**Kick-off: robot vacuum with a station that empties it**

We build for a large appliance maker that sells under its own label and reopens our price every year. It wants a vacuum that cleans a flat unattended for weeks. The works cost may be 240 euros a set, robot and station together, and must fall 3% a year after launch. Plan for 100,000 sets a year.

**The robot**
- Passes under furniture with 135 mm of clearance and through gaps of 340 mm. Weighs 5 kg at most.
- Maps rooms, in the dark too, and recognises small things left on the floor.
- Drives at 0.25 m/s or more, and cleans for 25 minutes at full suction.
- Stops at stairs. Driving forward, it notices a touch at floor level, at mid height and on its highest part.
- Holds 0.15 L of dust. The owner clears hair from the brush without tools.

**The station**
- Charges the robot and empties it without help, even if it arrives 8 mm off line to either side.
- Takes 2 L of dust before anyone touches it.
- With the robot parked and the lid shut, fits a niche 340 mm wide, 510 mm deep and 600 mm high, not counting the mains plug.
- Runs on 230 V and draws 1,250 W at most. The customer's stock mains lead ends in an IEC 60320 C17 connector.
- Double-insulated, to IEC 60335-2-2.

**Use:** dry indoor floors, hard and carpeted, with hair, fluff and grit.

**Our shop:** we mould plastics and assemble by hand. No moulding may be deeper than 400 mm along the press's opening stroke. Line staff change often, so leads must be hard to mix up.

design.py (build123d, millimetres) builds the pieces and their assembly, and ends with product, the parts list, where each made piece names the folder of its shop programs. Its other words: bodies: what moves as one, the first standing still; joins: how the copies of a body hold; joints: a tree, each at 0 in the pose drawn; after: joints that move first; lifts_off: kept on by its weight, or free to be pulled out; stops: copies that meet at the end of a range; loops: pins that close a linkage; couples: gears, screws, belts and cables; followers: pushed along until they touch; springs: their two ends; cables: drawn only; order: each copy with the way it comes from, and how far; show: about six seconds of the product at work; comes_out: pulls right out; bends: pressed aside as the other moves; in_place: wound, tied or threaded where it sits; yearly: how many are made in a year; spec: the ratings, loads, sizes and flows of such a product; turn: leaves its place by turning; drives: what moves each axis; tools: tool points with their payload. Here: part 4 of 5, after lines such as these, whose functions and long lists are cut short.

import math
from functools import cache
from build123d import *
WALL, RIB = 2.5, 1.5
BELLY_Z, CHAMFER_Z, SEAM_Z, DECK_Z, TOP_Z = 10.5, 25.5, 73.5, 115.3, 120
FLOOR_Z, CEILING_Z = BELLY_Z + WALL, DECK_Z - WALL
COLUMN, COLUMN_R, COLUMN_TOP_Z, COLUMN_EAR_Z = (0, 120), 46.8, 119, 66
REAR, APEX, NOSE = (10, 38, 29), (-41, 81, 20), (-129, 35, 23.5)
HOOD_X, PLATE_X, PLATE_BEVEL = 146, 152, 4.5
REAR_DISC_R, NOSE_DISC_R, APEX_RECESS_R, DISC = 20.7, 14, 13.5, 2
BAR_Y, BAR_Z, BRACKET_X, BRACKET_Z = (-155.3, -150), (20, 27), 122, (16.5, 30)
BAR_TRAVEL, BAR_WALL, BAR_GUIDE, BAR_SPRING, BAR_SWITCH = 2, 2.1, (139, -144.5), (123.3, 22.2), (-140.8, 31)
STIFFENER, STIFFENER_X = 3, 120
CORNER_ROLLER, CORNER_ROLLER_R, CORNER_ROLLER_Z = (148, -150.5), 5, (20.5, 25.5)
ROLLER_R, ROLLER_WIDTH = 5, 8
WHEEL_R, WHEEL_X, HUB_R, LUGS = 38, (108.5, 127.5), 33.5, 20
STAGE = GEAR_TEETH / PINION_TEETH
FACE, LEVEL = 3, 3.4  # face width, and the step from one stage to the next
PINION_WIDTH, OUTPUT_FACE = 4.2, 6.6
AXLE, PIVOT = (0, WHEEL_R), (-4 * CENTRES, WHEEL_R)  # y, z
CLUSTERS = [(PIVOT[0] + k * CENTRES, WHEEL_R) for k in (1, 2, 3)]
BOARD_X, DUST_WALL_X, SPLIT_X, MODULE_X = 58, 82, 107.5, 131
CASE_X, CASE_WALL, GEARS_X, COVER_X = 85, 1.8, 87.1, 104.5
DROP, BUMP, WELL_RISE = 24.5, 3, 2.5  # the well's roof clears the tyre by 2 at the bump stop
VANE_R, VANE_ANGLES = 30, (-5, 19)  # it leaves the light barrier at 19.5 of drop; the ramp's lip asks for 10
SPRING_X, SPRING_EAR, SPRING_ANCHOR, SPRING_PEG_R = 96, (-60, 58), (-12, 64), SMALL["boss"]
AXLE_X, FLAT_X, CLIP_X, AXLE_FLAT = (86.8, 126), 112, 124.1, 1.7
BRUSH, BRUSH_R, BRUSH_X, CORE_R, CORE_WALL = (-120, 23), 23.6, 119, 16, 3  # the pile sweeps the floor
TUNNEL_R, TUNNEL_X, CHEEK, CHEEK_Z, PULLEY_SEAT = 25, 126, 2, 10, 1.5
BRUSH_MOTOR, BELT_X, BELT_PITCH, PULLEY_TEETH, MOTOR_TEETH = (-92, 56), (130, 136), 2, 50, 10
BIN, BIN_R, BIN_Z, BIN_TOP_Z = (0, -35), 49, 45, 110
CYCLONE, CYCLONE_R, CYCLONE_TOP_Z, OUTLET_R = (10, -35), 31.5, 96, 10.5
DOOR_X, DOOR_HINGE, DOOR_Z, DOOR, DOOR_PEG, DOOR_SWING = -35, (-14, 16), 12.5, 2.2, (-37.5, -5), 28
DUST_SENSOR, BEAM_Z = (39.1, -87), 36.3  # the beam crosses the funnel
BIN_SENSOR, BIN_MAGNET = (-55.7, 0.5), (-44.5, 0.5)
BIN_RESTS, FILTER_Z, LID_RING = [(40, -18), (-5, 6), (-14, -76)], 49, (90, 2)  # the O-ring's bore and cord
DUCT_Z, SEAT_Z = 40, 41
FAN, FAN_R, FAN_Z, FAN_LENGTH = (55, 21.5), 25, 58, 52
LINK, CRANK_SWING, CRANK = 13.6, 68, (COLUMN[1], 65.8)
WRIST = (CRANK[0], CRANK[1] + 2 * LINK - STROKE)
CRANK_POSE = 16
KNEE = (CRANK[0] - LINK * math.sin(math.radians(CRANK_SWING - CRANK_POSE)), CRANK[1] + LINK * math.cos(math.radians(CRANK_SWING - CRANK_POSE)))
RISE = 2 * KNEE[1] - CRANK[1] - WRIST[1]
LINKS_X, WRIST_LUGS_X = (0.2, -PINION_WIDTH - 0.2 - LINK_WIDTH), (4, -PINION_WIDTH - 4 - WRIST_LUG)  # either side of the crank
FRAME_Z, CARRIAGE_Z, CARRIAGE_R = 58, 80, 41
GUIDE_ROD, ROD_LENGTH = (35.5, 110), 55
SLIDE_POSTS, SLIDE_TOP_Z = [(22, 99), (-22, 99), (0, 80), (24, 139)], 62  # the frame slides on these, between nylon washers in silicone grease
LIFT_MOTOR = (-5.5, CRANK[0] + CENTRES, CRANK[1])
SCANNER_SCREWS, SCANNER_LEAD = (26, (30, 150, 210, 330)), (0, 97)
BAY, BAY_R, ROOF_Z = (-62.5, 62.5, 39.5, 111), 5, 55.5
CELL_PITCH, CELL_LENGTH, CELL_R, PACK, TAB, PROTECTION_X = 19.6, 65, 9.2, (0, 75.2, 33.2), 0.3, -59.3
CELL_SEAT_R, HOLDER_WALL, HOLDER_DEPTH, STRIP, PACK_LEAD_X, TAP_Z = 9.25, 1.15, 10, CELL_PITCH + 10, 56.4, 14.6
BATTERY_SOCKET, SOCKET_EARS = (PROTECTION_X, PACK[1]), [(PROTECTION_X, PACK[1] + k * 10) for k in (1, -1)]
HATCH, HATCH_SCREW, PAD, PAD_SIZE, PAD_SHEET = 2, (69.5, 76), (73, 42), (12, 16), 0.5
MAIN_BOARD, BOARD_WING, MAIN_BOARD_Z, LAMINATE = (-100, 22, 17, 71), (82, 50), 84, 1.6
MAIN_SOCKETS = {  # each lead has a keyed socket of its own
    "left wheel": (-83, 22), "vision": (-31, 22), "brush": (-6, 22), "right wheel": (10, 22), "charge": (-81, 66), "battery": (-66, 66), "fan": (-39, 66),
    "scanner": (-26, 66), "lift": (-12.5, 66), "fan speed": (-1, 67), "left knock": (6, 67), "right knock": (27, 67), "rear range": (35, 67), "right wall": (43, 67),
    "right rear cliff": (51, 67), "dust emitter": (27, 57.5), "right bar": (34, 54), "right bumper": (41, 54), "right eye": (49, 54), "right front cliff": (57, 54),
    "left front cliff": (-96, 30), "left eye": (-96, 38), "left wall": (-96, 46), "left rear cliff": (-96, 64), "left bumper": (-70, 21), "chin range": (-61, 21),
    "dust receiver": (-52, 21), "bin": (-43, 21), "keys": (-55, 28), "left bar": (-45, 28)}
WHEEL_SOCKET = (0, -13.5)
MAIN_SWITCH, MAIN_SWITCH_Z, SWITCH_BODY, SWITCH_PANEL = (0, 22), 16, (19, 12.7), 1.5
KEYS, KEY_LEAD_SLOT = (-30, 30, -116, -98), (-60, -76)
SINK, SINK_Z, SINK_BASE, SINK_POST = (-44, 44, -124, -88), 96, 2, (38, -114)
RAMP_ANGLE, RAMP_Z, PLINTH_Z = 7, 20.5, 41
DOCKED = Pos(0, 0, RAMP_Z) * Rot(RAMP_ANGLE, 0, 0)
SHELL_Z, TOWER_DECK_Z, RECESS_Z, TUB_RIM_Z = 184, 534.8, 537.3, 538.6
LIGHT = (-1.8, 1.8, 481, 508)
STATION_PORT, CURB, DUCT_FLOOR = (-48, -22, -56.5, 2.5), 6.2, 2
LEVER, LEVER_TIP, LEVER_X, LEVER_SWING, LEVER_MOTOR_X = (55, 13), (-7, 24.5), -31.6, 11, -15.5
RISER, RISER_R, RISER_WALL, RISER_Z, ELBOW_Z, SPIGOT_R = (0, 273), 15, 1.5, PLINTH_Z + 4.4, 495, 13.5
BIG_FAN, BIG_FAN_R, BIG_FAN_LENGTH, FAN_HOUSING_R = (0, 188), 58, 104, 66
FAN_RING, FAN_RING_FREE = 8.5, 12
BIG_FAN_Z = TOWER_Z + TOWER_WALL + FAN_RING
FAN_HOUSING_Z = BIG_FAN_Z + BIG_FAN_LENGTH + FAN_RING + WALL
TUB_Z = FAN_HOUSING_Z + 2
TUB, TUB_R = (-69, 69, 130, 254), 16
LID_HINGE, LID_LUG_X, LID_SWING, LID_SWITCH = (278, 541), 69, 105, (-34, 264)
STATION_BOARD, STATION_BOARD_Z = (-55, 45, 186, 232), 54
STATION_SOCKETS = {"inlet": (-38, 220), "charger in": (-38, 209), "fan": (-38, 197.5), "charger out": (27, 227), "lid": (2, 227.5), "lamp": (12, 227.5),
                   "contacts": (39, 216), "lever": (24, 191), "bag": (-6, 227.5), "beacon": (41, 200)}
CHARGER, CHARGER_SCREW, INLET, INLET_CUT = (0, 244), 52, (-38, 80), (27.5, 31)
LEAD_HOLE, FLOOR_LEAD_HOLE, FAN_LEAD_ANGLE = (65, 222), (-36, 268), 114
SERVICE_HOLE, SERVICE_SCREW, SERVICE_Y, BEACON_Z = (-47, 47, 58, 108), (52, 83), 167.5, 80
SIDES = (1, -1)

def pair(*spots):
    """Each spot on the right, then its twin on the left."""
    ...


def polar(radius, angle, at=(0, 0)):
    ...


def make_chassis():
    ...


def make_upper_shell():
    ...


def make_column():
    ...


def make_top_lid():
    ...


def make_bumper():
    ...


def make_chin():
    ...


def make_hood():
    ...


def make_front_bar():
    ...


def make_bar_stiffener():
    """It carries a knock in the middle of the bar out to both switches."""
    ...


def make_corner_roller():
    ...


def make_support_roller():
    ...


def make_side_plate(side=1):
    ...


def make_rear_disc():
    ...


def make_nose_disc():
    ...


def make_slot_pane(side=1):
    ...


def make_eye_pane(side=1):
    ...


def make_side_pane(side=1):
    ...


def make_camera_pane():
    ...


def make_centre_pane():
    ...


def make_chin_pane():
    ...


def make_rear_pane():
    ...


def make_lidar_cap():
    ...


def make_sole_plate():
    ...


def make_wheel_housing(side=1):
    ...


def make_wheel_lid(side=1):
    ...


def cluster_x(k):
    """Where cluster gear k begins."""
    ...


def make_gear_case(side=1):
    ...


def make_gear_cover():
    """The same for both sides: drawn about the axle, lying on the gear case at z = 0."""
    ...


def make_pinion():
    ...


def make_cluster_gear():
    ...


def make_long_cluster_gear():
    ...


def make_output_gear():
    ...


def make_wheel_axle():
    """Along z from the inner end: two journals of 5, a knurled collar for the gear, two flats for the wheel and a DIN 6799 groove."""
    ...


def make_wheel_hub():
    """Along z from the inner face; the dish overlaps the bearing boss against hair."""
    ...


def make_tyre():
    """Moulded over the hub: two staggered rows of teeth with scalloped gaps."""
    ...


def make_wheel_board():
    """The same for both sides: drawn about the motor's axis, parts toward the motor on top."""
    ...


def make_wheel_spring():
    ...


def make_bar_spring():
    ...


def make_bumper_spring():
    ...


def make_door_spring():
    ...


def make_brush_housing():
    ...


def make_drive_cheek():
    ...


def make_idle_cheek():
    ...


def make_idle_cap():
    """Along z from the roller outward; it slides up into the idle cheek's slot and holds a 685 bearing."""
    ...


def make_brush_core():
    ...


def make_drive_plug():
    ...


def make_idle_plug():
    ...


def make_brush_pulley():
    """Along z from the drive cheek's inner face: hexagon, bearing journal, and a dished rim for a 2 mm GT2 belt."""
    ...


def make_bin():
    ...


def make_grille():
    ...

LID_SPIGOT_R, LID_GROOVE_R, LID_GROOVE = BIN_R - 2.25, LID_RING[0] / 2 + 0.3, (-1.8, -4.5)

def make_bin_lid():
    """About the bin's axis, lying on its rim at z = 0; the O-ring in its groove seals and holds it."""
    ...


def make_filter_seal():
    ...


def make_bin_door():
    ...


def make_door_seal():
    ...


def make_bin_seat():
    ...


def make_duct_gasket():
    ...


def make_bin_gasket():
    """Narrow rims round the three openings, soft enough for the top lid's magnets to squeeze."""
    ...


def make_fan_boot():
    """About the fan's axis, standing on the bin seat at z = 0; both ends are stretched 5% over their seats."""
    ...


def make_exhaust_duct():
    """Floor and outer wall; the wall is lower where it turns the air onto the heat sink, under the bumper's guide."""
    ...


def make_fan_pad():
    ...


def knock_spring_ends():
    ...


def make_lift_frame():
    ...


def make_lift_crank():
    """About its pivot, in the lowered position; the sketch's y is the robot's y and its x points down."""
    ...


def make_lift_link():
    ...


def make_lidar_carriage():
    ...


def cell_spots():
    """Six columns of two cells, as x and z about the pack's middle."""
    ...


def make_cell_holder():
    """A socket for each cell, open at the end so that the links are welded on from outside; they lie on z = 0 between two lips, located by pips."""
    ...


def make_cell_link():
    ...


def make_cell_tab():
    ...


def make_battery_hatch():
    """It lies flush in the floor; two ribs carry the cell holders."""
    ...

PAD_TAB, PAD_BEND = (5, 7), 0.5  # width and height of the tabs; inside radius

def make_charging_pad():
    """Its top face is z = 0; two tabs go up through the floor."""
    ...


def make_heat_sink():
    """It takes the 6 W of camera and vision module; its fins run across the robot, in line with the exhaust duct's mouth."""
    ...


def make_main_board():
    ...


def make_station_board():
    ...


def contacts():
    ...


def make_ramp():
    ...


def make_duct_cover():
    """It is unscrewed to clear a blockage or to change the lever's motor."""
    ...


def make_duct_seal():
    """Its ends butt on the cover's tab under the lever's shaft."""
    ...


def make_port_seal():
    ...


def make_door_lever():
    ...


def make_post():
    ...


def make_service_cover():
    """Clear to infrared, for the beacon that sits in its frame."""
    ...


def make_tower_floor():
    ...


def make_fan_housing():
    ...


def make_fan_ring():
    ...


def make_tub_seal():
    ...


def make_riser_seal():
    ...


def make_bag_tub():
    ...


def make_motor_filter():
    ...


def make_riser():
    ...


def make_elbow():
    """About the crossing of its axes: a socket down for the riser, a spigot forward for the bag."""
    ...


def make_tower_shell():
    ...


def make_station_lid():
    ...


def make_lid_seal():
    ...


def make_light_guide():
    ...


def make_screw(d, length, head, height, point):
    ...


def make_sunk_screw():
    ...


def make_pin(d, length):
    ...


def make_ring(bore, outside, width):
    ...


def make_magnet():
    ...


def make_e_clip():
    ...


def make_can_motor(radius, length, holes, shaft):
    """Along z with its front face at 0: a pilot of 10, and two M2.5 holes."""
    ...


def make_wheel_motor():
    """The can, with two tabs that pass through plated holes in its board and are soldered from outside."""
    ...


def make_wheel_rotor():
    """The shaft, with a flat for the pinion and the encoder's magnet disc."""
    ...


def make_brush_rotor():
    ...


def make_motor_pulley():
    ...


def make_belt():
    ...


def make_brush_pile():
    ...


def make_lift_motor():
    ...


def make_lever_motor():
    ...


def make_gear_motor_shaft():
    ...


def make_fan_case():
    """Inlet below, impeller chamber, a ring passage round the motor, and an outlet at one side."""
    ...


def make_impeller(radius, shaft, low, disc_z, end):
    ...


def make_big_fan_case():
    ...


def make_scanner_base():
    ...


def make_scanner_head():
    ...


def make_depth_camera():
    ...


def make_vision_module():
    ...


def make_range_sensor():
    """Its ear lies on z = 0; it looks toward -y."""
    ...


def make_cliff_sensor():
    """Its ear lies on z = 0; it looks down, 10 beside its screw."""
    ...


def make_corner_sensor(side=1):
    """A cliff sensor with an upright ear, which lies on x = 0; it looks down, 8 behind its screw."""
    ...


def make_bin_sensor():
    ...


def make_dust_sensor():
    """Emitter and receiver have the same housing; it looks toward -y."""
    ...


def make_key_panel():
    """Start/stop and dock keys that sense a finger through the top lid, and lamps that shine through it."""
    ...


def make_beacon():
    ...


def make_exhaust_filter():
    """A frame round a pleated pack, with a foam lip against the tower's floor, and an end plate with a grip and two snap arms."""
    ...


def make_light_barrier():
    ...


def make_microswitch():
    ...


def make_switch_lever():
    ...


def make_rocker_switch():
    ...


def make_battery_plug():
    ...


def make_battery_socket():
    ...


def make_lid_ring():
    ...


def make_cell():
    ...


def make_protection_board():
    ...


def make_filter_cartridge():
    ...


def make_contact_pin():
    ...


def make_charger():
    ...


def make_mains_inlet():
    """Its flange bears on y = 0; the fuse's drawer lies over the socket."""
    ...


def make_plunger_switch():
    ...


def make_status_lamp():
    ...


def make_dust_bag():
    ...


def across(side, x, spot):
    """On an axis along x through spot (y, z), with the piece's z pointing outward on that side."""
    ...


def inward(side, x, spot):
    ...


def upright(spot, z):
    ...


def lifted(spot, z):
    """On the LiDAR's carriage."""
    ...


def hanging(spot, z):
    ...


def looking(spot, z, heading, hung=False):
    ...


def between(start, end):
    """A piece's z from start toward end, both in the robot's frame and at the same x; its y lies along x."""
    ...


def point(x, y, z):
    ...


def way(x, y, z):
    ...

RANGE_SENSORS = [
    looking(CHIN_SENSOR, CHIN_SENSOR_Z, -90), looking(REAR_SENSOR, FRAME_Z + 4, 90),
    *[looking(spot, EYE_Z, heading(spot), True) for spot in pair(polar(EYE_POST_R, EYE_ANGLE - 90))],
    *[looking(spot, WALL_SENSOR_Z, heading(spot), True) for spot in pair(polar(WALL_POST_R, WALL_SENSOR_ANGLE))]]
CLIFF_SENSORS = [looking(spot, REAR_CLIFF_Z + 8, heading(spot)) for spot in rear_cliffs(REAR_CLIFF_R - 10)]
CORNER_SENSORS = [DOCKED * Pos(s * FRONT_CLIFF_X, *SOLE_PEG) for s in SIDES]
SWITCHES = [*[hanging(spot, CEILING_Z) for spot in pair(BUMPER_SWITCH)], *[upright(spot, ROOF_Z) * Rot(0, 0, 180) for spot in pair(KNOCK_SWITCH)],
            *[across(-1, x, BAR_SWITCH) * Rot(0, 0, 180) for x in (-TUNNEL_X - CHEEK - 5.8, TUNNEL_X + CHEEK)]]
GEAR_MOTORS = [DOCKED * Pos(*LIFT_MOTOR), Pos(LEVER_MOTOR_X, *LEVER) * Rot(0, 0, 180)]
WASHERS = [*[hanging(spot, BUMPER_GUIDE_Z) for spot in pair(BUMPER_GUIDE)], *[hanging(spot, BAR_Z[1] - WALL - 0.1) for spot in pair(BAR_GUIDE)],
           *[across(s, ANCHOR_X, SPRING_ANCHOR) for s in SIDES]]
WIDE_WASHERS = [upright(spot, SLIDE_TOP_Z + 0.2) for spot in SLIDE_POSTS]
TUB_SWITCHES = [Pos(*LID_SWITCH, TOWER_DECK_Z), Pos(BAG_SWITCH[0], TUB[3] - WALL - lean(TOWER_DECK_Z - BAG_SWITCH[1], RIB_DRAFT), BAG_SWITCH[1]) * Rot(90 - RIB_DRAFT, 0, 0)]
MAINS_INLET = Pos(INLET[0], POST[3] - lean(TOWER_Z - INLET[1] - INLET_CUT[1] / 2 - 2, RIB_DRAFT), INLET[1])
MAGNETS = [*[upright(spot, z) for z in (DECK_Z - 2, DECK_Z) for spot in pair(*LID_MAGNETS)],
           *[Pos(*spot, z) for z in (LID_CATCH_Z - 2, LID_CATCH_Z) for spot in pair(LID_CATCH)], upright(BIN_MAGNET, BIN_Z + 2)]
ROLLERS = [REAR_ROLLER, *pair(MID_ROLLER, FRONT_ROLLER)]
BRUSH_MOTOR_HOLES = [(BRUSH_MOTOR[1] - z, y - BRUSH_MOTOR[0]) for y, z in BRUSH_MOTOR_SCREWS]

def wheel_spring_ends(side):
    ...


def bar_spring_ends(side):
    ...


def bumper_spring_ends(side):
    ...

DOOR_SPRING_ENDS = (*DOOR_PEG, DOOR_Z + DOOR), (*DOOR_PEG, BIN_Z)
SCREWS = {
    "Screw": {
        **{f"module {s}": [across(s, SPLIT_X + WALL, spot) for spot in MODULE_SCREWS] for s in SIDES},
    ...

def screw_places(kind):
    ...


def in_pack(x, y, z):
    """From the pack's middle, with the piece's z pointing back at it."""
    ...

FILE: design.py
if __name__ == "__main__":
    pinion, cluster, output_gear, axle, hub, tyre = make_pinion(), make_cluster_gear(), make_output_gear(), make_wheel_axle(), make_wheel_hub(), make_tyre()
    gear_cover, wheel_board, barrier, clip = make_gear_cover(), make_wheel_board(), make_light_barrier(), make_e_clip()
    wheel_motor, wheel_rotor, wheel_spring = make_wheel_motor(), make_wheel_rotor(), make_wheel_spring()
    inner_685, outer_685 = make_ring(5, 6.9, 5), make_ring(7.1, 11, 5)
    rear_disc, nose_disc, roller, corner_roller = make_rear_disc(), make_nose_disc(), make_support_roller(), make_corner_roller()
    gear_pin, roller_pin, corner_pin, hinge_pin, link_pin, rod = make_pin(2, 20), make_pin(2, 14), make_pin(2, 12), make_pin(3, 20), make_pin(3, 8), make_pin(4, ROD_LENGTH)
    screw, washer, slide_washer, wide_washer = make_screw(2.9, 9.5, 5.5, 2.4, 2.3), make_ring(3.2, 7, 0.5), make_ring(5.3, 10, 1), make_ring(3.2, 9, 0.8)
    small_screw, machine_screw, sunk_screw = make_screw(2.2, 6.5, 4.2, 1.8, 1.75), make_screw(2.5, 5, 5, 2.1, 0.3), make_sunk_screw()
    magnet, bumper_spring, bar_spring = make_magnet(), make_bumper_spring(), make_bar_spring()
    long_cluster, lift_link, switch, switch_lever = make_long_cluster_gear(), make_lift_link(), make_microswitch(), make_switch_lever()
    range_sensor, cliff_sensor, charging_pad, contact_pin, fan_ring = make_range_sensor(), make_cliff_sensor(), make_charging_pad(), make_contact_pin(), make_fan_ring()
    cell, holder, cell_link, cell_tab = make_cell(), make_cell_holder(), make_cell_link(), make_cell_tab()
    bearing_places = [across(s, x, AXLE) for s in SIDES for x in (AXLE_X[0], COVER_X)] + [across(-1, BRUSH_X + 2.5, BRUSH)]
    cell_end, link_angle, pinion_turn = CELL_LENGTH / 2, 90 - CRANK_SWING + CRANK_POSE, Rot(0, 0, CRANK_POSE * STAGE)
    assembly = Compound(children=[
        DOCKED * make_chassis(),  # Chassis-1
        DOCKED * make_upper_shell(),  # Upper shell-1
        DOCKED * make_column(),  # Column-1
        DOCKED * make_top_lid(),  # Top lid-1
        DOCKED * make_bumper(),  # Bumper-1
        DOCKED * make_chin(),  # Chin-1
        DOCKED * make_hood(),  # Hood-1
        DOCKED * make_front_bar(),  # Front bar-1
        across(1, 0, (BAR_Y[0] + BAR_WALL + STIFFENER / 2, BAR_Z[1] - WALL - STIFFENER / 2)) * make_bar_stiffener(),  # Bar stiffener-1
        *[between(*bar_spring_ends(s)) * bar_spring for s in SIDES],  # Bar spring
        DOCKED * make_sole_plate(),  # Sole plate-1
        DOCKED * make_side_plate(1),  # Side plate right-1
        DOCKED * make_side_plate(-1),  # Side plate left-1
        *[across(s, PLATE_X - DISC, REAR) * Rot(0, 0, 90 - 90 * s) * rear_disc for s in SIDES],  # Rear disc
        *[across(s, PLATE_X - DISC, NOSE) * Rot(0, 0, 90 - 90 * s) * nose_disc for s in SIDES],  # Nose disc
        DOCKED * make_slot_pane(1),  # Slot pane right-1
        DOCKED * make_slot_pane(-1),  # Slot pane left-1
        DOCKED * make_eye_pane(1),  # Eye pane right-1
        DOCKED * make_eye_pane(-1),  # Eye pane left-1
        DOCKED * make_side_pane(1),  # Side pane right-1
        DOCKED * make_side_pane(-1),  # Side pane left-1
        DOCKED * make_camera_pane(),  # Camera pane-1
        DOCKED * make_centre_pane(),  # Centre pane-1
        DOCKED * make_chin_pane(),  # Chin pane-1
        DOCKED * make_rear_pane(),  # Rear pane-1
        *[upright(spot, CORNER_ROLLER_Z[0]) * corner_roller for spot in pair(CORNER_ROLLER)],  # Corner roller
        *[upright(spot, BRACKET_Z[0] + 0.1) * corner_pin for spot in pair(CORNER_ROLLER)],  # Corner pin
        *[across(1, x, (y, ROLLER_R)) * roller for x, y in ROLLERS],  # Support roller
        *[across(1, x - 7, (y, ROLLER_R)) * roller_pin for x, y in ROLLERS],  # Roller pin
        *[place * magnet for place in MAGNETS],  # Magnet
        *[between(*ends) * bumper_spring for ends in (*map(bumper_spring_ends, SIDES), knock_spring_ends())],  # Bumper spring
        DOCKED * make_wheel_housing(1),  # Wheel housing right-1
        DOCKED * make_wheel_housing(-1),  # Wheel housing left-1
        DOCKED * make_wheel_lid(1),  # Wheel lid right-1
        DOCKED * make_wheel_lid(-1),  # Wheel lid left-1
        DOCKED * make_gear_case(1),  # Gear case right-1
        DOCKED * make_gear_case(-1),  # Gear case left-1
        *[across(s, COVER_X, AXLE) * gear_cover for s in SIDES],  # Gear cover
        *[across(s, DUST_WALL_X, PIVOT) * wheel_motor for s in SIDES],  # Wheel motor
        *[across(s, DUST_WALL_X, PIVOT) * wheel_rotor for s in SIDES],  # Wheel rotor
        *[place * pinion for place in (*[across(s, GEARS_X - 0.15, PIVOT) for s in SIDES], across(1, -PINION_WIDTH, LIFT_MOTOR[1:]) * pinion_turn)],  # Pinion
        *[across(s, cluster_x(k), spot) * cluster for s in SIDES for k, spot in enumerate(CLUSTERS[:2])],  # Cluster gear
        *[across(s, cluster_x(2), CLUSTERS[2]) * long_cluster for s in SIDES],  # Long cluster gear
        *[across(s, CASE_X + 0.9, spot) * gear_pin for s in SIDES for spot in CLUSTERS],  # Gear pin
        *[across(s, cluster_x(3), AXLE) * output_gear for s in SIDES],  # Output gear
        *[across(s, AXLE_X[0], AXLE) * axle for s in SIDES],  # Wheel axle
        *[place * inner_685 for place in bearing_places],  # Bearing inner ring
        *[place * outer_685 for place in bearing_places],  # Bearing outer ring
        *[across(s, WHEEL_X[0], AXLE) * hub for s in SIDES],  # Wheel hub
        *[across(s, WHEEL_X[0], AXLE) * tyre for s in SIDES],  # Tyre
        *[across(s, CLIP_X + 0.05, AXLE) * clip for s in SIDES],  # Wheel clip
        *[between(*wheel_spring_ends(s)) * wheel_spring for s in SIDES],  # Wheel spring
        *[across(s, BOARD_X - LAMINATE, PIVOT) * wheel_board for s in SIDES],  # Wheel board
        *[across(s, BOARD_X, (PIVOT[0] + VANE_R, WHEEL_R)) * barrier for s in SIDES],  # Light barrier
        DOCKED * make_brush_housing(),  # Brush housing-1
        DOCKED * make_drive_cheek(),  # Drive cheek-1
        DOCKED * make_idle_cheek(),  # Idle cheek-1
        across(1, 0, BRUSH) * make_brush_core(),  # Brush core-1
        across(1, 0, BRUSH) * make_brush_pile(),  # Brush pile-1
        across(1, BRUSH_X, BRUSH) * make_drive_plug(),  # Drive plug-1
        across(-1, BRUSH_X, BRUSH) * make_idle_plug(),  # Idle plug-1
        across(-1, BRUSH_X + 2.5, BRUSH) * make_idle_cap(),  # Idle cap-1
        across(1, TUNNEL_X, BRUSH) * make_brush_pulley(),  # Brush pulley-1
        across(1, TUNNEL_X + PULLEY_SEAT, BRUSH) * make_ring(10, 12.9, 5),  # Pulley bearing inner ring-1
        across(1, TUNNEL_X + PULLEY_SEAT, BRUSH) * make_ring(13.1, 19, 5),  # Pulley bearing outer ring-1
        across(1, TUNNEL_X, BRUSH_MOTOR) * make_can_motor(14.3, 50, BRUSH_MOTOR_HOLES, 1.15),  # Brush motor-1
        across(1, TUNNEL_X, BRUSH_MOTOR) * make_brush_rotor(),  # Brush rotor-1
        across(1, TUNNEL_X, BRUSH_MOTOR) * make_motor_pulley(),  # Motor pulley-1
        DOCKED * make_belt(),  # Belt-1
        upright((0, 0), SEAT_Z - 1.5) * make_duct_gasket(),  # Duct gasket-1
        DOCKED * make_bin_seat(),  # Bin seat-1
        upright((0, 0), SEAT_Z + 2) * make_bin_gasket(),  # Bin gasket-1
        DOCKED * make_bin(),  # Bin-1
        upright(CYCLONE, BIN_Z + 2) * make_grille(),  # Grille-1
        upright(CYCLONE, BIN_Z + 2) * make_filter_seal(),  # Filter seal-1
        upright(CYCLONE, FILTER_Z) * make_filter_cartridge(),  # Filter-1
        upright(BIN, BIN_TOP_Z) * make_bin_lid(),  # Bin lid-1
        upright(BIN, BIN_TOP_Z + sum(LID_GROOVE) / 2) * make_lid_ring(),  # Lid ring-1
        DOCKED * make_bin_door(),  # Bin door-1
        upright((0, 0), DOOR_Z + DOOR) * make_door_seal(),  # Door seal-1
        across(1, DOOR_X - 8, DOOR_HINGE) * make_pin(2, 16),  # Door pin-1
        between(*DOOR_SPRING_ENDS) * make_door_spring(),  # Door spring-1
        looking(pair(DUST_SENSOR)[0], BEAM_Z - 6, 180) * make_dust_sensor(),  # Dust emitter-1
        looking(pair(DUST_SENSOR)[1], BEAM_Z - 6, 0) * make_dust_sensor(),  # Dust receiver-1
        looking(BIN_SENSOR, SEAT_Z + 2, 0) * make_bin_sensor(),  # Bin sensor-1
        upright(FAN, SEAT_Z + 2) * make_fan_boot(),  # Fan boot-1
        upright(FAN, FAN_Z) * make_fan_case(),  # Fan-1
        upright(FAN, FAN_Z) * make_impeller(20, 2, 2.5, 11, 43.9),  # Fan rotor-1
        upright(FAN, CEILING_Z - 4) * make_fan_pad(),  # Fan pad-1
        DOCKED * make_exhaust_duct(),  # Exhaust duct-1
        DOCKED * make_lift_frame(),  # Lift frame-1
        *[upright(spot, FRAME_Z - 1) * slide_washer for spot in SLIDE_POSTS],  # Slide washer
        *[place * wide_washer for place in WIDE_WASHERS],  # Wide washer
        *[upright(spot, FRAME_Z + 1.2) * rod for spot in pair(GUIDE_ROD)],  # Guide rod
        GEAR_MOTORS[0] * make_lift_motor(),  # Lift motor-1
        across(1, LIFT_MOTOR[0], LIFT_MOTOR[1:]) * pinion_turn * make_gear_motor_shaft(),  # Lift motor shaft-1
        across(1, 0.1 - PINION_WIDTH, CRANK) * Rot(0, 0, -CRANK_POSE) * make_lift_crank(),  # Lift crank-1
        across(1, -7, CRANK) * make_pin(3, 10),  # Crank pin-1
        *[across(1, x, KNEE) * Rot(0, 0, link_angle) * lift_link for x in LINKS_X],  # Lift link
        across(1, -PINION_WIDTH / 2 - 6, KNEE) * make_pin(3, 12),  # Knee pin-1
        *[across(1, x, (WRIST[0], WRIST[1] + RISE)) * link_pin for x in (0, WRIST_LUGS_X[1])],  # Link pin
        lifted((0, 0), 0) * make_lidar_carriage(),  # Lidar carriage-1
        lifted(COLUMN, CARRIAGE_Z + 2) * make_scanner_base(),  # Scanner-1
        lifted(COLUMN, CARRIAGE_Z + 2) * make_scanner_head(),  # Scanner head-1
        lifted(COLUMN, 0) * make_lidar_cap(),  # Lidar cap-1
        *[place * switch for place in SWITCHES],  # Microswitch
        *[place * switch_lever for place in SWITCHES],  # Switch lever
        *[place * range_sensor for place in RANGE_SENSORS],  # Range sensor
        *[place * cliff_sensor for place in CLIFF_SENSORS],  # Cliff sensor
        CORNER_SENSORS[0] * make_corner_sensor(1),  # Corner cliff sensor right-1
        CORNER_SENSORS[1] * make_corner_sensor(-1),  # Corner cliff sensor left-1
        DOCKED * make_key_panel(),  # Key panel-1
        upright((0, 0), SINK_Z) * make_heat_sink(),  # Heat sink-1
        DOCKED * make_depth_camera(),  # Depth camera-1
        DOCKED * make_vision_module(),  # Vision module-1
        upright((0, 0), MAIN_BOARD_Z) * make_main_board(),  # Main board-1
        hanging(MAIN_SWITCH, MAIN_SWITCH_Z) * make_rocker_switch(),  # Main switch-1
        *[upright(spot, BELLY_Z) * charging_pad for spot in pair(PAD)],  # Charging pad
        *[in_pack(x, cell_end * (1 if k // 2 % 2 else -1), z) * cell for k, (x, z) in enumerate(cell_spots())],  # Cell
        *[in_pack(k * CELL_PITCH, (cell_end + TAB) * (-1 if k % 2 else 1), 0) * cell_link for k in (-2, 0, 2, -1, 1)],  # Cell link
        *[in_pack(s * 2.5 * CELL_PITCH, -cell_end - TAB, 0) * cell_tab for s in SIDES],  # Cell tab
        *[in_pack(0, s * (cell_end + TAB), 0) * holder for s in SIDES],  # Cell holder
        DOCKED * make_protection_board(),  # Protection board-1
        upright(BATTERY_SOCKET, 0) * make_battery_plug(),  # Battery plug-1
        DOCKED * make_battery_socket(),  # Battery socket-1
        DOCKED * make_battery_hatch(),  # Battery hatch-1
        make_ramp(),  # Ramp-1
        make_duct_cover(),  # Duct cover-1
        Pos(0, 0, DUCT_FLOOR) * make_duct_seal(),  # Duct seal-1
        GEAR_MOTORS[1] * make_lever_motor(),  # Lever motor-1
        Pos(LEVER_MOTOR_X, *LEVER) * Rot(0, -90, 0) * make_gear_motor_shaft(),  # Lever motor shaft-1
        make_door_lever(),  # Door lever-1
        Pos(0, 0.6, 0) * upright((0, 0), CURB) * make_port_seal(),  # Port seal-1
        *[Pos(*spot) * contact_pin for spot in contacts()],  # Charging contact
        make_post(),  # Post-1
        Pos(0, 0, STATION_BOARD_Z) * make_station_board(),  # Station board-1
        Pos(*CHARGER, STATION_BOARD_Z) * make_charger(),  # Charger-1
        MAINS_INLET * make_mains_inlet(),  # Mains inlet-1
        make_service_cover(),  # Service cover-1
        make_beacon(),  # Beacon-1
        make_exhaust_filter(),  # Exhaust filter-1
        make_tower_floor(),  # Tower floor-1
        *[Pos(*BIG_FAN, z) * fan_ring for z in (BIG_FAN_Z - (FAN_RING + FAN_RING_FREE) / 2, BIG_FAN_Z + BIG_FAN_LENGTH)],  # Fan ring
        Pos(*BIG_FAN, BIG_FAN_Z) * make_big_fan_case(),  # Station fan-1
        Pos(*BIG_FAN, BIG_FAN_Z) * make_impeller(50, 4, 94, 82, 4.1),  # Station fan rotor-1
        make_fan_housing(),  # Fan housing-1
        Pos(*BIG_FAN, FAN_HOUSING_Z) * make_tub_seal(),  # Tub seal-1
        Pos(*RISER, PLINTH_Z) * make_riser_seal(),  # Riser seal-1
        Pos(*RISER, RISER_Z) * make_riser(),  # Riser-1
        Pos(*RISER, ELBOW_Z) * make_elbow(),  # Elbow-1
        make_bag_tub(),  # Bag tub-1
        Pos(*BIG_FAN, TUB_Z + WALL) * make_motor_filter(),  # Motor filter-1
        make_dust_bag(),  # Dust bag-1
        TUB_SWITCHES[0] * make_plunger_switch(),  # Lid switch-1
        TUB_SWITCHES[1] * make_plunger_switch(),  # Bag switch-1
        make_tower_shell(),  # Tower shell-1
        make_light_guide(),  # Light guide-1
        make_status_lamp(),  # Status lamp-1
        Pos(0, 0, TUB_RIM_Z) * make_lid_seal(),  # Lid seal-1
        make_station_lid(),  # Station lid-1
        *[Pos(s * (LID_LUG_X - 15), *LID_HINGE) * Rot(0, 90 * s, 0) * hinge_pin for s in SIDES],  # Hinge pin
        *[place * washer for place in WASHERS],  # Washer
        *[place * screw for place in screw_places("Screw")],  # Screw
        *[place * small_screw for place in screw_places("Small screw")],  # Small screw
        *[place * sunk_screw for place in screw_places("Sunk screw")],  # Sunk screw
        *[place * machine_screw for place in screw_places("Machine screw")],  # Machine screw
    ])


# ================================================================ cables
# The deck's leads have slack to lift it and reach their plugs; the ties that bundle the leads, and their plugs, aren't drawn
BEND = 3.6  # radius of the bends, in diameters
MAINS_WIRE = 2.9  # over both layers of insulation


def cable(d, colour, spots, first, last):
    """Straight runs between the spots, with round bends; the first spot is on one body and all the others are on the last."""
    runs = [(b - a).normalized() for a, b in zip(spots, spots[1:])]
    through = [(spots[0], runs[0])]
    for corner, before, after in zip(spots[1:], runs, runs[1:]):
        half, radius = math.radians(before.get_angle(after)) / 2, BEND * d
        reach, bulge = radius * math.tan(half), radius / math.cos(half) - radius
        middle = [(corner + (after - before).normalized() * bulge, (before + after).normalized())] if half > math.pi / 8 else []
        through += [(corner - before * reach, before), *middle, (corner + after * reach, after)]
    through.append((spots[-1], runs[-1]))
    return {"d": d, "finish": f"{colour} plastic",
            "through": [[last if k else first, [round(v, 3) for v in spot], [round(v, 4) for v in run]] for k, (spot, run) in enumerate(through)]}


def lead(d, colour, start, out, corners, back, end, on="robot", first=None):
    """It leaves the place start along its z for the length out, passes the corners, and comes in over the length back to the place end."""
    frame = DOCKED if on == "robot" else Pos()
    places = [start, start * Pos(0, 0, out), *[frame * Pos(*corner) for corner in corners], end * Pos(0, 0, back), end]
    return cable(d, colour, [place.position for place in places], first or on, on)


def socket(name, offset=0.0):
    x, y = MAIN_SOCKETS[name]
    return upright((x + offset, y), MAIN_BOARD_Z + LAMINATE)


def station_socket(name, dx=0.0, dy=0.0):
    return Pos(*STATION_SOCKETS[name], STATION_BOARD_Z + LAMINATE) * Pos(dx, dy)


def sense_lead(k, column):
    """From a link between two columns of cells, along their valley and over the pack to the protection board."""
    x, y, end = column * CELL_PITCH, PACK[1] + (8 + 2 * k) * (-1 if column % 2 else 1), PACK[1] + CELL_LENGTH / 2 * (-1 if column % 2 else 1)
    valley, over = PACK[2] + TAP_Z, ROOF_Z - 2.6
    spots = [(x, end, valley), (x, y, valley), (x, y, over), (PROTECTION_X, y, over), (PROTECTION_X, y, PACK[2] + 15)]
    return cable(0.7, "white", [Vector(point(*spot)) for spot in spots], "robot", "robot")


FORWARD, REARWARD, LEFTWARD, DOWN = Rot(90, 0, 0), Rot(-90, 0, 0), Rot(0, -90, 0), Rot(180, 0, 0)
RANGE_LEADS = [place * Pos(5, -5, 4) * REARWARD for place in RANGE_SENSORS]
CLIFF_LEADS = [*[place * Pos(s * 4, 12, 2) * REARWARD for s, place in zip(SIDES, CORNER_SENSORS)], *[place * Pos(0, -10, 1.5) for place in CLIFF_SENSORS]]
SWITCH_LEADS, SWITCH_RETURNS = ([place * Pos(x, -3.2, 2.9) * FORWARD for place in SWITCHES] for x in (0, -5))
DUST_LEADS = [upright((x, y + 3), BEAM_Z) * REARWARD for x, y in pair(DUST_SENSOR)]
WHEEL_LEADS, ENCODER_LEADS = ([across(s, BOARD_X - LAMINATE, PIVOT) * Pos(x, WHEEL_SOCKET[1], -1.4) * FORWARD for s in SIDES] for x in (3, -1.3))
FAN_LEADS = [upright(polar(FAN_R, angle, FAN), FAN_Z + 18) * Rot(0, 0, angle - 90) * REARWARD for angle in (150, 140, 130)]
SCANNER_LEADS = [lifted(SCANNER_LEAD, CARRIAGE_Z + 2) * Pos(x, 0) * DOWN for x in (-1.3, 1.3)]
BIN_LEADS = [upright(BIN_SENSOR, SEAT_Z + 11) * Pos(x, 0) for x in (-1, 1)]
PAD_LEADS = [upright((x, y + (PAD_SIZE[1] + 1.5) / 2), BELLY_Z + PAD_TAB[1]) for x, y in pair(PAD)]
TAB_LEADS = [upright((s * PACK_LEAD_X, PACK[1] - CELL_LENGTH / 2), PACK[2]) * REARWARD for s in SIDES]
PACK_LEADS = [upright((PROTECTION_X, PACK[1] + y), ROOF_Z + 10) for y in (-2.5, 2.5, -5)]
MAIN_SWITCH_LEADS = [upright((MAIN_SWITCH[0] + k * 3.5, MAIN_SWITCH[1]), MAIN_SWITCH_Z + 17.1) for k in SIDES]
INLET_LEADS = [MAINS_INLET * Pos(k * 7, -26, -5) * FORWARD for k in SIDES]
BIG_FAN_LEADS = [Pos(*polar(40, FAN_LEAD_ANGLE + k * 2.3, BIG_FAN), BIG_FAN_Z + 7) * Rot(0, 0, FAN_LEAD_ANGLE - 90) * Rot(-120, 0, 0) for k in SIDES]
CONTACT_LEADS = [Pos(x, y, z - 17) * Pos(0, 0.8, 0) * REARWARD for x, y, z in contacts()]
LID_LEADS, BAG_LEADS = ([place * Pos(k * 1.5, 0, -14) * DOWN for k in SIDES] for place in TUB_SWITCHES)
LAMP_LEADS = [Pos(k * 1.5, TUB[2] - 2.5, LIGHT[2] - 2.5) * DOWN for k in SIDES]
CHARGER_TOP = Pos(*CHARGER, STATION_BOARD_Z + 56)

CABLES = [
    # the pack's ends and taps, its AWG 16 leads through the main switch, and the charging pads
    lead(2.6, "red", TAB_LEADS[0], 14.5, [(64.5, 61, 53.5)], 7, upright((PROTECTION_X, PACK[1] - 15), PACK[2] + 15) * Rot(0, 40, 0)),
    lead(2.6, "black", TAB_LEADS[1], 25, [], 3, upright((PROTECTION_X + 0.8, PACK[1]), PACK[2]) * Rot(0, 0, 35) * FORWARD),
    *[sense_lead(k, column) for k, column in enumerate(range(-2, 3))],
    lead(2.6, "black", PACK_LEADS[1], 5, [(-56, 82, 102)], 23, socket("battery", -2.5)),
    lead(2.6, "red", PACK_LEADS[0], 13, [(-14, 41, 62)], 4, MAIN_SWITCH_LEADS[1]),
    lead(2.6, "red", MAIN_SWITCH_LEADS[0], 14, [(-27, 76, 83)], 31, socket("battery", 2.5)),
    lead(1.6, "red", PAD_LEADS[1], 2, [(-77, 77, 94)], 19, socket("charge", -2.5)),
    lead(1.6, "black", PAD_LEADS[0], 33, [(23, 48, 97)], 13, socket("charge")),
    lead(1.6, "red", PACK_LEADS[2], 2, [(-70, 74, 95)], 19, socket("charge", 2.5)),
    # drives: the fan's two AWG 16 leads and its speed signal; the brush; for wheels and lift a twisted pair and an encoder cable each
    lead(2.6, "red", FAN_LEADS[0], 17, [(-18, 75, 80), (-25, 71, 103)], 23, socket("fan", -2.5)),
    lead(2.6, "black", FAN_LEADS[1], 8, [(24, 45, 98)], 21, socket("fan", 2.5)),
    lead(1.5, "white", FAN_LEADS[2], 4, [(28, 48, 97)], 11, socket("fan speed")),
    lead(2.8, "black", inward(1, TUNNEL_X - 50, (BRUSH_MOTOR[0], BRUSH_MOTOR[1] + 9)), 9, [(49, -8, 55), (29, 12, 52), (15, 16, 100)], 18, socket("brush")),
    lead(2, "red", WHEEL_LEADS[0], 14, [(52, -77, 50), (54, -16, 48), (28, 14, 51), (24, 20, 99)], 13, socket("right wheel", -5)),
    lead(2.4, "grey", ENCODER_LEADS[0], 19, [(58, -68, 68), (55, -9, 55), (26, 19, 52), (29, 30, 96)], 18, socket("right wheel", 2)),
    lead(2, "red", WHEEL_LEADS[1], 14, [(-55, -78, 55)], 17, socket("left wheel", -5)),
    lead(2.4, "grey", ENCODER_LEADS[1], 12, [(-50, -80, 54), (-76, -16, 88)], 18, socket("left wheel", 2)),
    lead(1.8, "red", GEAR_MOTORS[0] * Pos(-22, -6, 1.5) * FORWARD, 16, [(-30, 80, 64), (-22, 77, 99)], 11, socket("lift", -4), first="float"),
    lead(2, "grey", GEAR_MOTORS[0] * Pos(-19, -6, -1) * FORWARD, 24, [(-33, 84, 62), (-24, 79, 97)], 21, socket("lift", 2), first="float"),
    # the scanner's supply and data pairs, vision module, the camera's flat cable and the keys
    lead(1.8, "red", SCANNER_LEADS[0], 11, [(-30, 77, 60), (-29, 79.5, 94)], 17, socket("scanner", -2), first="lift"),
    lead(1.8, "grey", SCANNER_LEADS[1], 10, [(-17.5, 76.5, 61), (-37, 76.5, 93)], 19, socket("scanner", 2), first="lift"),
    lead(2.6, "black", upright((-30, -95), SINK_Z + 5) * LEFTWARD, 22, [(-57, 4, 101)], 14, socket("vision")),
    lead(0.3, "amber", upright((-20, -115), SINK_Z + 11) * REARWARD, 3, [], 2, upright((-20, -109), SINK_Z + 8)),

    lead(1.5, "grey", upright((KEYS[0], KEYS[3] - 3), DECK_Z + 1.2) * LEFTWARD, 2.5, [(-58, -76, 116), (-58.5, -73, 110), (-58, -5.5, 98.5)], 11, socket("keys")),
    # sensors, and both leads of each switch
    lead(1.5, "white", RANGE_LEADS[0], 3, [(0, -116, 65), (-12, -109, 68), (-29, -95, 71), (-45, -83, 75), (-51, -77, 77), (-60, -1, 94)], 12, socket("chin range")),
    lead(1.5, "white", RANGE_LEADS[1], 3,
         [(5, 135, 68), (9, 128, 68), (16, 117, 67), (29, 93, 65), (34, 86, 63), (33, 83, 73), (34, 76, 101)], 8, socket("rear range"), first="float"),
    lead(1.5, "white", RANGE_LEADS[2], 7, [(95, -75, 86), (127, 34, 104)], 11, socket("right eye")),
    lead(1.5, "white", RANGE_LEADS[3], 3, [], 14, socket("left eye")),
    lead(1.5, "white", RANGE_LEADS[4], 4, [(71, 48, 97)], 11, socket("right wall")),
    lead(1.5, "white", RANGE_LEADS[5], 5, [(-104, 53, 95)], 15, socket("left wall")),
    lead(1.5, "white", CLIFF_LEADS[0], 2, [(141, -118, 15), (140, -113, 22), (132, -57, 70), (122, -38, 77), (92, 26, 95)], 15, socket("right front cliff")),
    lead(1.5, "white", CLIFF_LEADS[1], 3, [(-118, -51, 80)], 14, socket("left front cliff")),
    lead(1.5, "white", CLIFF_LEADS[2], 3, [(62, 76, 91)], 18, socket("right rear cliff")),
    lead(1.5, "white", CLIFF_LEADS[3], 2, [(-105, 71, 95)], 14, socket("left rear cliff")),
    lead(1.5, "white", DUST_LEADS[0], 5, [(37, -72, 27), (58, -3, 44), (26, 14, 50), (26, 27, 86)], 17, socket("dust emitter")),
    lead(1.5, "white", DUST_LEADS[1], 5, [(-37, -67, 38), (-52, -67, 41), (-59, -22, 74), (-57, -11, 80), (-54, 8, 92)], 17, socket("dust receiver")),
    lead(1.3, "red", BIN_LEADS[0], 30, [], 16, socket("bin", -0.75)),
    lead(0.8, "white", BIN_LEADS[1], 10, [(-47, 19, 102)], 6, socket("bin", 1.5)),
    lead(1, "white", SWITCH_LEADS[0], 3, [(88, -77, 108), (93, -65, 106), (95, 26, 90), (59, 50, 98)], 10, socket("right bumper", -0.75)),
    lead(1, "black", SWITCH_RETURNS[0], 47, [(49, -13, 107), (28, 14, 104), (30, 31, 105)], 9, socket("right bumper", 0.75)),
    lead(1, "white", SWITCH_LEADS[1], 1, [(-64, -7, 95)], 8, socket("left bumper", -0.75)),
    lead(1, "black", SWITCH_RETURNS[1], 1, [(-66, -4, 102)], 7, socket("left bumper", 0.75)),
    lead(1, "white", SWITCH_LEADS[2], 4, [(50, 95, 69)], 16, socket("right knock", -0.75)),
    lead(1, "black", SWITCH_RETURNS[2], 4, [(52, 93, 71)], 16, socket("right knock", 0.75)),
    lead(1, "white", SWITCH_LEADS[3], 6, [(-3, 83, 67), (7, 72, 64), (9, 74, 97)], 10, socket("left knock", -0.75)),
    lead(1, "black", SWITCH_RETURNS[3], 7, [(1, 82, 66), (8, 73, 63), (10, 74, 91)], 12, socket("left knock", 0.75)),
    lead(1, "white", SWITCH_LEADS[4], 2, [(132, -108, 66), (124, -59, 73), (99, 18, 99), (68, 45, 101)], 11, socket("right bar", -0.75)),
    lead(1, "black", SWITCH_RETURNS[4], 2, [(136, -107, 56), (96, 40, 103), (62, 54, 102)], 10, socket("right bar", 0.75)),
    lead(1, "white", SWITCH_LEADS[5], 35, [(-110, -48, 90)], 15, socket("left bar", -0.75)),
    lead(1, "black", SWITCH_RETURNS[5], 2, [(-124, -52, 76)], 24, socket("left bar", 0.75)),
    # the station's mains: double-insulated AWG 18 wire (UL 1672), with fully shrouded receptacles on the inlet's tabs; the filter's slot opens onto them
    lead(MAINS_WIRE, "brown", INLET_LEADS[0], 12, [(-58, 260, 86), (-58, 224, 92)], 34, station_socket("inlet", 4), "station"),
    lead(MAINS_WIRE, "blue", INLET_LEADS[1], 3, [(-54, 238, 80)], 31, station_socket("inlet", -4), "station"),
    lead(MAINS_WIRE, "brown", BIG_FAN_LEADS[0], 21, [(-30, 251.5, 187), (-42, 268, 187), (-30, 262, 140)], 33, station_socket("fan", 4), "station"),
    lead(MAINS_WIRE, "blue", BIG_FAN_LEADS[1], 21, [(-27, 252.5, 187), (-39, 270, 187), (-44, 270, 144)], 33, station_socket("fan", -4), "station"),
    lead(4, "black", CHARGER_TOP * Pos(-24, 0), 17, [], 67, station_socket("charger in"), "station"),
    # the station's low voltage
    lead(3, "black", CHARGER_TOP * Pos(27, 0), 13, [(23, 221, 120)], 5, station_socket("charger out"), "station"),
    lead(1.6, "red", CONTACT_LEADS[1], 1, [(-75, 84, 13), (-67, 217, 31), (-55, 224, 77)], 15, station_socket("contacts", dy=1.25), "station"),
    lead(1.6, "black", CONTACT_LEADS[0], 4, [(73, 90, 12), (69, 220, 32), (51, 222, 67)], 10, station_socket("contacts", dy=-1.25), "station"),
    lead(2, "grey", Pos(10, SERVICE_Y + 9, BEACON_Z) * REARWARD, 5, [], 11, station_socket("beacon"), "station"),
    lead(1.8, "red", GEAR_MOTORS[1] * Pos(-32.5, 2.5, 0) * LEFTWARD, 4, [(52, 105, 12), (64, 225, 39), (57, 219, 65)], 12, station_socket("lever", 4), "station"),
    lead(2, "grey", GEAR_MOTORS[1] * Pos(-32.5, -2.5, 0) * LEFTWARD, 4, [(55, 105, 5), (62, 209, 33), (70, 221, 32), (53, 213, 69)], 12, station_socket("lever", -2), "station"),
    lead(1.4, "white", LID_LEADS[1], 267, [(-31, 263, 178)], 42, station_socket("lid", -1), "station"),
    lead(1.4, "white", LID_LEADS[0], 288, [(-30, 266, 180)], 43, station_socket("lid", 1), "station"),
    lead(1.4, "white", BAG_LEADS[1], 6, [(-32, 267, 182), (-14, 233, 110)], 28, station_socket("bag", -1), "station"),
    lead(1.4, "white", BAG_LEADS[0], 5,
         [(-28, 278, 352), (-27, 278, 325), (-30, 268, 182), (-22, 259, 152), (-13, 233, 112), (4, 230, 69)], 8, station_socket("bag", 1), "station"),
    lead(1.2, "red", LAMP_LEADS[1], 2, [(-68, 131, 383), (-70, 197, 291), (-32, 273, 194), (-34, 272, 168)], 48, station_socket("lamp", -0.75), "station"),
    lead(1.2, "black", LAMP_LEADS[0], 2, [(-68, 131, 379), (-70, 195, 290), (-35, 274, 192), (-33, 274, 164)], 49, station_socket("lamp", 0.75), "station"),
]


# ================================================================ product
def copies(name, *numbers):
    return [f"{name}-{n}" for n in numbers]


def screws(job):
    """The copies of the screws that do this job."""
    for kind, jobs in SCREWS.items():
        if job in jobs:
            first = 1 + sum(len(jobs[earlier]) for earlier in list(jobs)[:list(jobs).index(job)])
            return copies(kind, *range(first, first + len(jobs[job])))


def bearing(n):
    return [f"Bearing inner ring-{n}", f"Bearing outer ring-{n}"]


def put(what, *toward, travel=40):
    """A step on the robot; toward is the side that the piece comes from, in the robot's frame."""
    step = {"put": [what] if isinstance(what, str) else what}
    return step | {"from": way(*toward), "travel": travel} if toward else step


def lower(what, travel=60, side=(0, 0, 1)):
    """A step on the station."""
    return {"put": [what] if isinstance(what, str) else what, "from": list(side), "travel": travel}


def group(name, *steps):
    return {"group": name, "steps": list(steps)}


def made(folder, material, finish, **more):
    return {"folder": folder, "material": material, "finish": finish, **more}


def bought(name, finish, material, grams, **more):
    return {"bought": name, "finish": finish, "material": material, "grams": grams, **more}


def tapped(spots, mouth, end):
    return [{"male": False, "d": 2.5, "pitch": 0.45, "from": [*spot, mouth], "to": [*spot, end]} for spot in spots]


def hinge(name, on, at, axis, **more):
    return {"name": name, "type": "hinge", "on": on, "moves": name, "at": at, "axis": axis, **more}


WHITE, DARK, BLACK, GREY, NATURAL = "#e9edf0 plastic", "#4a5056 plastic", "#0d0f12 plastic", "#8f979d plastic", "#f2efe6 plastic"
HANDS = {1: "right", -1: "left"}
X_AXIS, UP = [1, 0, 0], way(0, 0, 1)
TRAVEL = 340  # from the ramp onto the floor
CLIMB, CLIMB_SWING = 6, 1.5  # the run up the chocks, and what the suspension gives for them
driven = lambda run: {"travel.slide": run, **{f"{hand} wheel": math.degrees(run / WHEEL_R) for hand in HANDS.values()}}
sprung = lambda angle: {f"{hand} suspension": angle for hand in HANDS.values()}
CRANK_TOP = CRANK_SWING - CRANK_POSE - 0.5  # the links stand in line


def wheel_module(s):
    """Bodies, joints, meshes, joins and steps of assembly of one wheel module."""
    hand, n = HANDS[s], 1 if s > 0 else 2
    one = lambda name: f"{name}-{n}"
    housing, lid, case = (f"{name} {hand}-1" for name in ("Wheel housing", "Wheel lid", "Gear case"))
    gears, pins = [*copies("Cluster gear", 2 * n - 1, 2 * n), one("Long cluster gear")], copies("Gear pin", *range(3 * n - 2, 3 * n + 1))
    (inner_a, outer_a), (inner_b, outer_b) = bearing(2 * n - 1), bearing(2 * n)
    arm, wheel, rotor = f"{hand} suspension", f"{hand} wheel", f"{hand} rotor"
    stages = [f"{hand} gear {k}" for k in (1, 2, 3)]
    train = list(zip([wheel, *stages[::-1], rotor], [one("Output gear"), *gears[::-1], one("Pinion")]))
    spring_ends = wheel_spring_ends(s)
    return dict(
        bodies={arm: [case, one("Gear cover"), *pins, outer_a, outer_b, *screws(f"cover {s}")],
                wheel: [one("Wheel axle"), one("Output gear"), inner_a, inner_b, one("Wheel hub"), one("Tyre"), one("Wheel clip")],
                rotor: [one("Wheel rotor"), one("Pinion")], **{stage: [copy] for stage, copy in zip(stages, gears)}},
        fixed=[housing, lid, one("Wheel motor"), one("Wheel board"), one("Light barrier"), one("Wheel spring")],
        # the wheels drop whenever the robot is picked up
        joints=[hinge(arm, "robot", point(s * SPRING_X, *PIVOT), [-1, 0, 0], range=[-BUMP, DROP], lifted=True, after={"travel.slide": TRAVEL}),
                hinge(wheel, arm, point(s * SPLIT_X, *AXLE), X_AXIS), hinge(rotor, "robot", point(s * DUST_WALL_X, *PIVOT), X_AXIS),
                *[hinge(stage, arm, point(s * (cluster_x(k) + FACE), *CLUSTERS[k]), X_AXIS) for k, stage in enumerate(stages)]],
        stops=[{"joint": arm, "at": end, "between": [case, housing]} for end in (-BUMP, DROP)],
        couples=[{"follows": fast, "drive": slow, "ratio": -STAGE, "between": [small, large]} for (slow, large), (fast, small) in zip(train, train[1:])],
        springs=[{"copy": one("Wheel spring"), "from": [arm, point(*spring_ends[0])], "to": ["robot", point(*spring_ends[1])]}],
        # 4.1 mN m rated and 12.2 at the current limit, through 65.6:1 at 75%
        drives=[{"joint": wheel, "by": [one("Wheel motor"), one("Wheel rotor")], "rated": 0.2, "peak": 0.6, "speed": 485}],
        joins=[[outer_a, case, "press"], [outer_b, one("Gear cover"), "press"],
               *[[copy, one("Wheel axle"), "press"] for copy in (inner_a, inner_b, one("Output gear"))], [one("Tyre"), one("Wheel hub"), "overmould"],
               [one("Wheel clip"), one("Wheel axle"), "snap"], [one("Pinion"), one("Wheel rotor"), "press"], [one("Light barrier"), one("Wheel board"), "solder"],
               [one("Wheel motor"), one("Wheel board"), "solder"]],
        steps=[group(f"{hand} axle", put(one("Wheel axle")), put(one("Output gear"), s, 0, 0)),
               group(f"{hand} cover", put(one("Gear cover")), put([inner_b, outer_b], -s, 0, 0)),
               # the tyre isn't slid on but moulded over its hub
               group(f"{hand} tyre", put(one("Wheel hub")), put(one("Tyre"), s, 0, 0)),
               group(f"{hand} gearbox", put(case), put(pins, s, 0, 0), put([inner_a, outer_a], s, 0, 0), *[put(copy, s, 0, 0) for copy in gears],
                     put(f"@{hand} axle", s, 0, 0), put(f"@{hand} cover", s, 0, 0), put(screws(f"cover {s}"), s, 0, 0), put(one("Wheel spring"), -s, 0, 0)),
               group(f"{hand} encoder", put(one("Wheel board")), put(one("Light barrier"), s, 0, 0)),
               group(f"{hand} module", put(housing), put([one("Wheel motor"), one("Wheel rotor")], -s, 0, 0), put(screws(f"wheel motor {s}"), s, 0, 0),
                     put(one("Pinion"), s, 0, 0), put(f"@{hand} gearbox", s, 0, 0, travel=60),
                     put(f"Washer-{4 + n}", s, 0, 0), put(screws(f"anchor {s}"), s, 0, 0), put(f"@{hand} tyre", s, 0, 0),
                     {"put": [one("Wheel clip")], "path": [way(0, -8, 0), way(20 * s, 0, 0)]},
                     put(f"@{hand} encoder", -s, 0, 0), put(screws(f"encoder {s}"), -s, 0, 0), put(lid, s, 0, 0), put(screws(f"module {s}"), s, 0, 0))])


MODULES = [wheel_module(s) for s in SIDES]
of_modules = lambda key: [item for module in MODULES for item in module[key]]
BUMPER_PANES = ["Slot pane right-1", "Slot pane left-1", "Eye pane right-1", "Eye pane left-1", "Camera pane-1", "Centre pane-1"]
CELLS, LINKS, TABS = copies("Cell", *range(1, 13)), copies("Cell link", *range(1, 6)), copies("Cell tab", 1, 2)

MOVING = {
    **{name: parts for module in MODULES for name, parts in module["bodies"].items()},
    "brush": ["Brush core-1", "Brush pile-1", "Drive plug-1", "Idle plug-1", "Brush pulley-1", "Pulley bearing inner ring-1", "Bearing inner ring-5"],
    "brush rotor": ["Brush rotor-1", "Motor pulley-1"],
    "fan": ["Fan rotor-1"],
    "float": ["Lift frame-1", *copies("Guide rod", 1, 2), "Lift motor-1", "Crank pin-1", "Range sensor-2", *screws("lift motor"), *screws("rear sensor")],
    "crank": ["Lift crank-1", "Knee pin-1"], "right link": ["Lift link-1"], "left link": ["Lift link-2"], "lift pinion": ["Pinion-3", "Lift motor shaft-1"],
    "lift": ["Lidar carriage-1", *copies("Link pin", 1, 2), "Scanner-1", "Lidar cap-1", *screws("scanner"), *screws("scanner cap")], "scan": ["Scanner head-1"],
    "bumper": ["Bumper-1", *BUMPER_PANES], "front bar": ["Front bar-1", "Bar stiffener-1", *copies("Corner pin", 1, 2)],
    "door": ["Bin door-1", "Door seal-1"],
    **{f"roller {n}": [f"Support roller-{n}"] for n in range(1, 6)}, **{f"corner roller {n}": [f"Corner roller-{n}"] for n in (1, 2)},
    "lever": ["Door lever-1", "Lever motor shaft-1"], "station fan": ["Station fan rotor-1"], "lid": ["Station lid-1", *copies("Magnet", 11, 12)]}
ROBOT_SCREWS = [copy for jobs in SCREWS.values() for job in jobs if not job.startswith(("station", "cover", "scanner", "lift motor", "rear sensor")) for copy in screws(job)]
ROBOT = [
    *[f"{name}-1" for name in (
        "Chassis", "Upper shell", "Column", "Top lid", "Chin", "Hood", "Sole plate", "Side plate right", "Side plate left", "Side pane right",
        "Side pane left", "Chin pane", "Rear pane", "Brush housing", "Drive cheek", "Idle cheek", "Idle cap", "Pulley bearing outer ring", "Brush motor", "Belt",
        "Duct gasket", "Bin seat", "Bin gasket", "Bin", "Grille", "Filter seal", "Filter", "Bin lid", "Lid ring", "Door pin", "Door spring", "Fan boot", "Fan", "Fan pad",
        "Dust emitter", "Dust receiver", "Heat sink", "Depth camera", "Vision module", "Main board", "Main switch", "Protection board", "Battery plug",
        "Battery socket", "Battery hatch", "Exhaust duct", "Bin sensor", "Key panel", "Corner cliff sensor right", "Corner cliff sensor left")],
    *[f"{name}-{n}" for name, count in {
        "Rear disc": 2, "Nose disc": 2, "Roller pin": 5, "Magnet": 8, "Bumper spring": 3, "Bar spring": 2, "Slide washer": 4, "Wide washer": 4, "Microswitch": 6,
        "Switch lever": 6, "Cliff sensor": 2, "Charging pad": 2, "Cell holder": 2, "Washer": 6}.items() for n in range(1, count + 1)],
    *copies("Range sensor", 1, 3, 4, 5, 6), "Bearing outer ring-5", "Magnet-13", *CELLS, *LINKS, *TABS, *of_modules("fixed"), *ROBOT_SCREWS]

WHEEL_MOTOR = "brushed DC motor 32 x 19, 21.6 V 5 W, 5300 rpm, with encoder magnet"
BRUSH_CAN = "brushed DC motor 395, 21.6 V 20 W, 7000 rpm"
SUCTION_FAN = "brushless fan motor 21.6 V 170 W with inverter"
STATION_FAN = "vacuum motor 230 V 1200 W, class II, with thermal cut-out"
LIFT_GEAR_MOTOR, LEVER_GEAR_MOTOR = (f"N20 gear motor 5 V 1 W, {ratio}:1, with encoder and bracket" for ratio in (298, 1000))
SCANNER = "time-of-flight LiDAR scanner 5 V 2 W with motor and angle encoder"
MICROSWITCH = "lever microswitch 12.8 x 5.8"

product = {
    "name": "Robot vacuum with clean station",
    "yearly": 100000,
    "pieces": {
        "Chassis": made("chassis", "PC-ABS", WHITE), "Upper shell": made("upper_shell", "ABS", WHITE), "Column": made("column", "ABS", WHITE),
        "Top lid": made("top_lid", "ABS", WHITE), "Bumper": made("bumper", "PC-ABS", WHITE), "Chin": made("chin", "ABS", WHITE),
        "Hood": made("hood", "PC-ABS", WHITE), "Front bar": made("front_bar", "PC-ABS", WHITE), "Sole plate": made("sole_plate", "PC-ABS", "#2b2f33 plastic"),
        "Rear disc": made("rear_disc", "ABS", GREY), "Nose disc": made("nose_disc", "ABS", GREY),
        **{f"{name} {hand}": made(f"{name} {hand}".lower().replace(" ", "_"), material, finish) for hand in HANDS.values() for name, material, finish in (
            ("Side plate", "ABS", DARK), ("Slot pane", "PC", BLACK), ("Eye pane", "PC", BLACK), ("Side pane", "PC", BLACK),
            ("Wheel housing", "PA6-GF30", DARK), ("Wheel lid", "PA6-GF30", DARK), ("Gear case", "PA6-GF30", BLACK))},
        "Camera pane": made("camera_pane", "PC", BLACK), "Centre pane": made("centre_pane", "PC", "#23292e plastic"),
        "Chin pane": made("chin_pane", "PC", BLACK), "Rear pane": made("rear_pane", "PC", BLACK),
        "Corner roller": made("corner_roller", "acetal (POM)", WHITE), "Support roller": made("support_roller", "acetal (POM)", DARK),
        "Gear cover": made("gear_cover", "PA6-GF30", BLACK), "Pinion": made("pinion", "PA6", NATURAL), "Cluster gear": made("cluster_gear", "acetal (POM)", NATURAL),
        "Long cluster gear": made("long_cluster_gear", "acetal (POM)", NATURAL),
        "Output gear": made("output_gear", "PA6", NATURAL), "Wheel axle": made("wheel_axle", "stainless steel 303", "stainless steel"),
        "Wheel hub": made("wheel_hub", "ABS", GREY), "Tyre": made("tyre", "TPU", "black rubber"), "Wheel board": made("wheel_board", "FR4", "green"),
        "Wheel spring": made("wheel_spring", "spring steel", "steel"), "Bumper spring": made("bumper_spring", "stainless steel 304", "stainless steel"),
        "Door spring": made("door_spring", "stainless steel 304", "stainless steel"), "Bar spring": made("bar_spring", "stainless steel 304", "stainless steel"),
        "Bar stiffener": made("bar_stiffener", "stainless steel 304", "stainless steel"), "Exhaust duct": made("exhaust_duct", "ABS", DARK),
        "Brush housing": made("brush_housing", "PC-ABS", DARK), "Drive cheek": made("drive_cheek", "PC-ABS", DARK), "Idle cheek": made("idle_cheek", "PC-ABS", DARK),
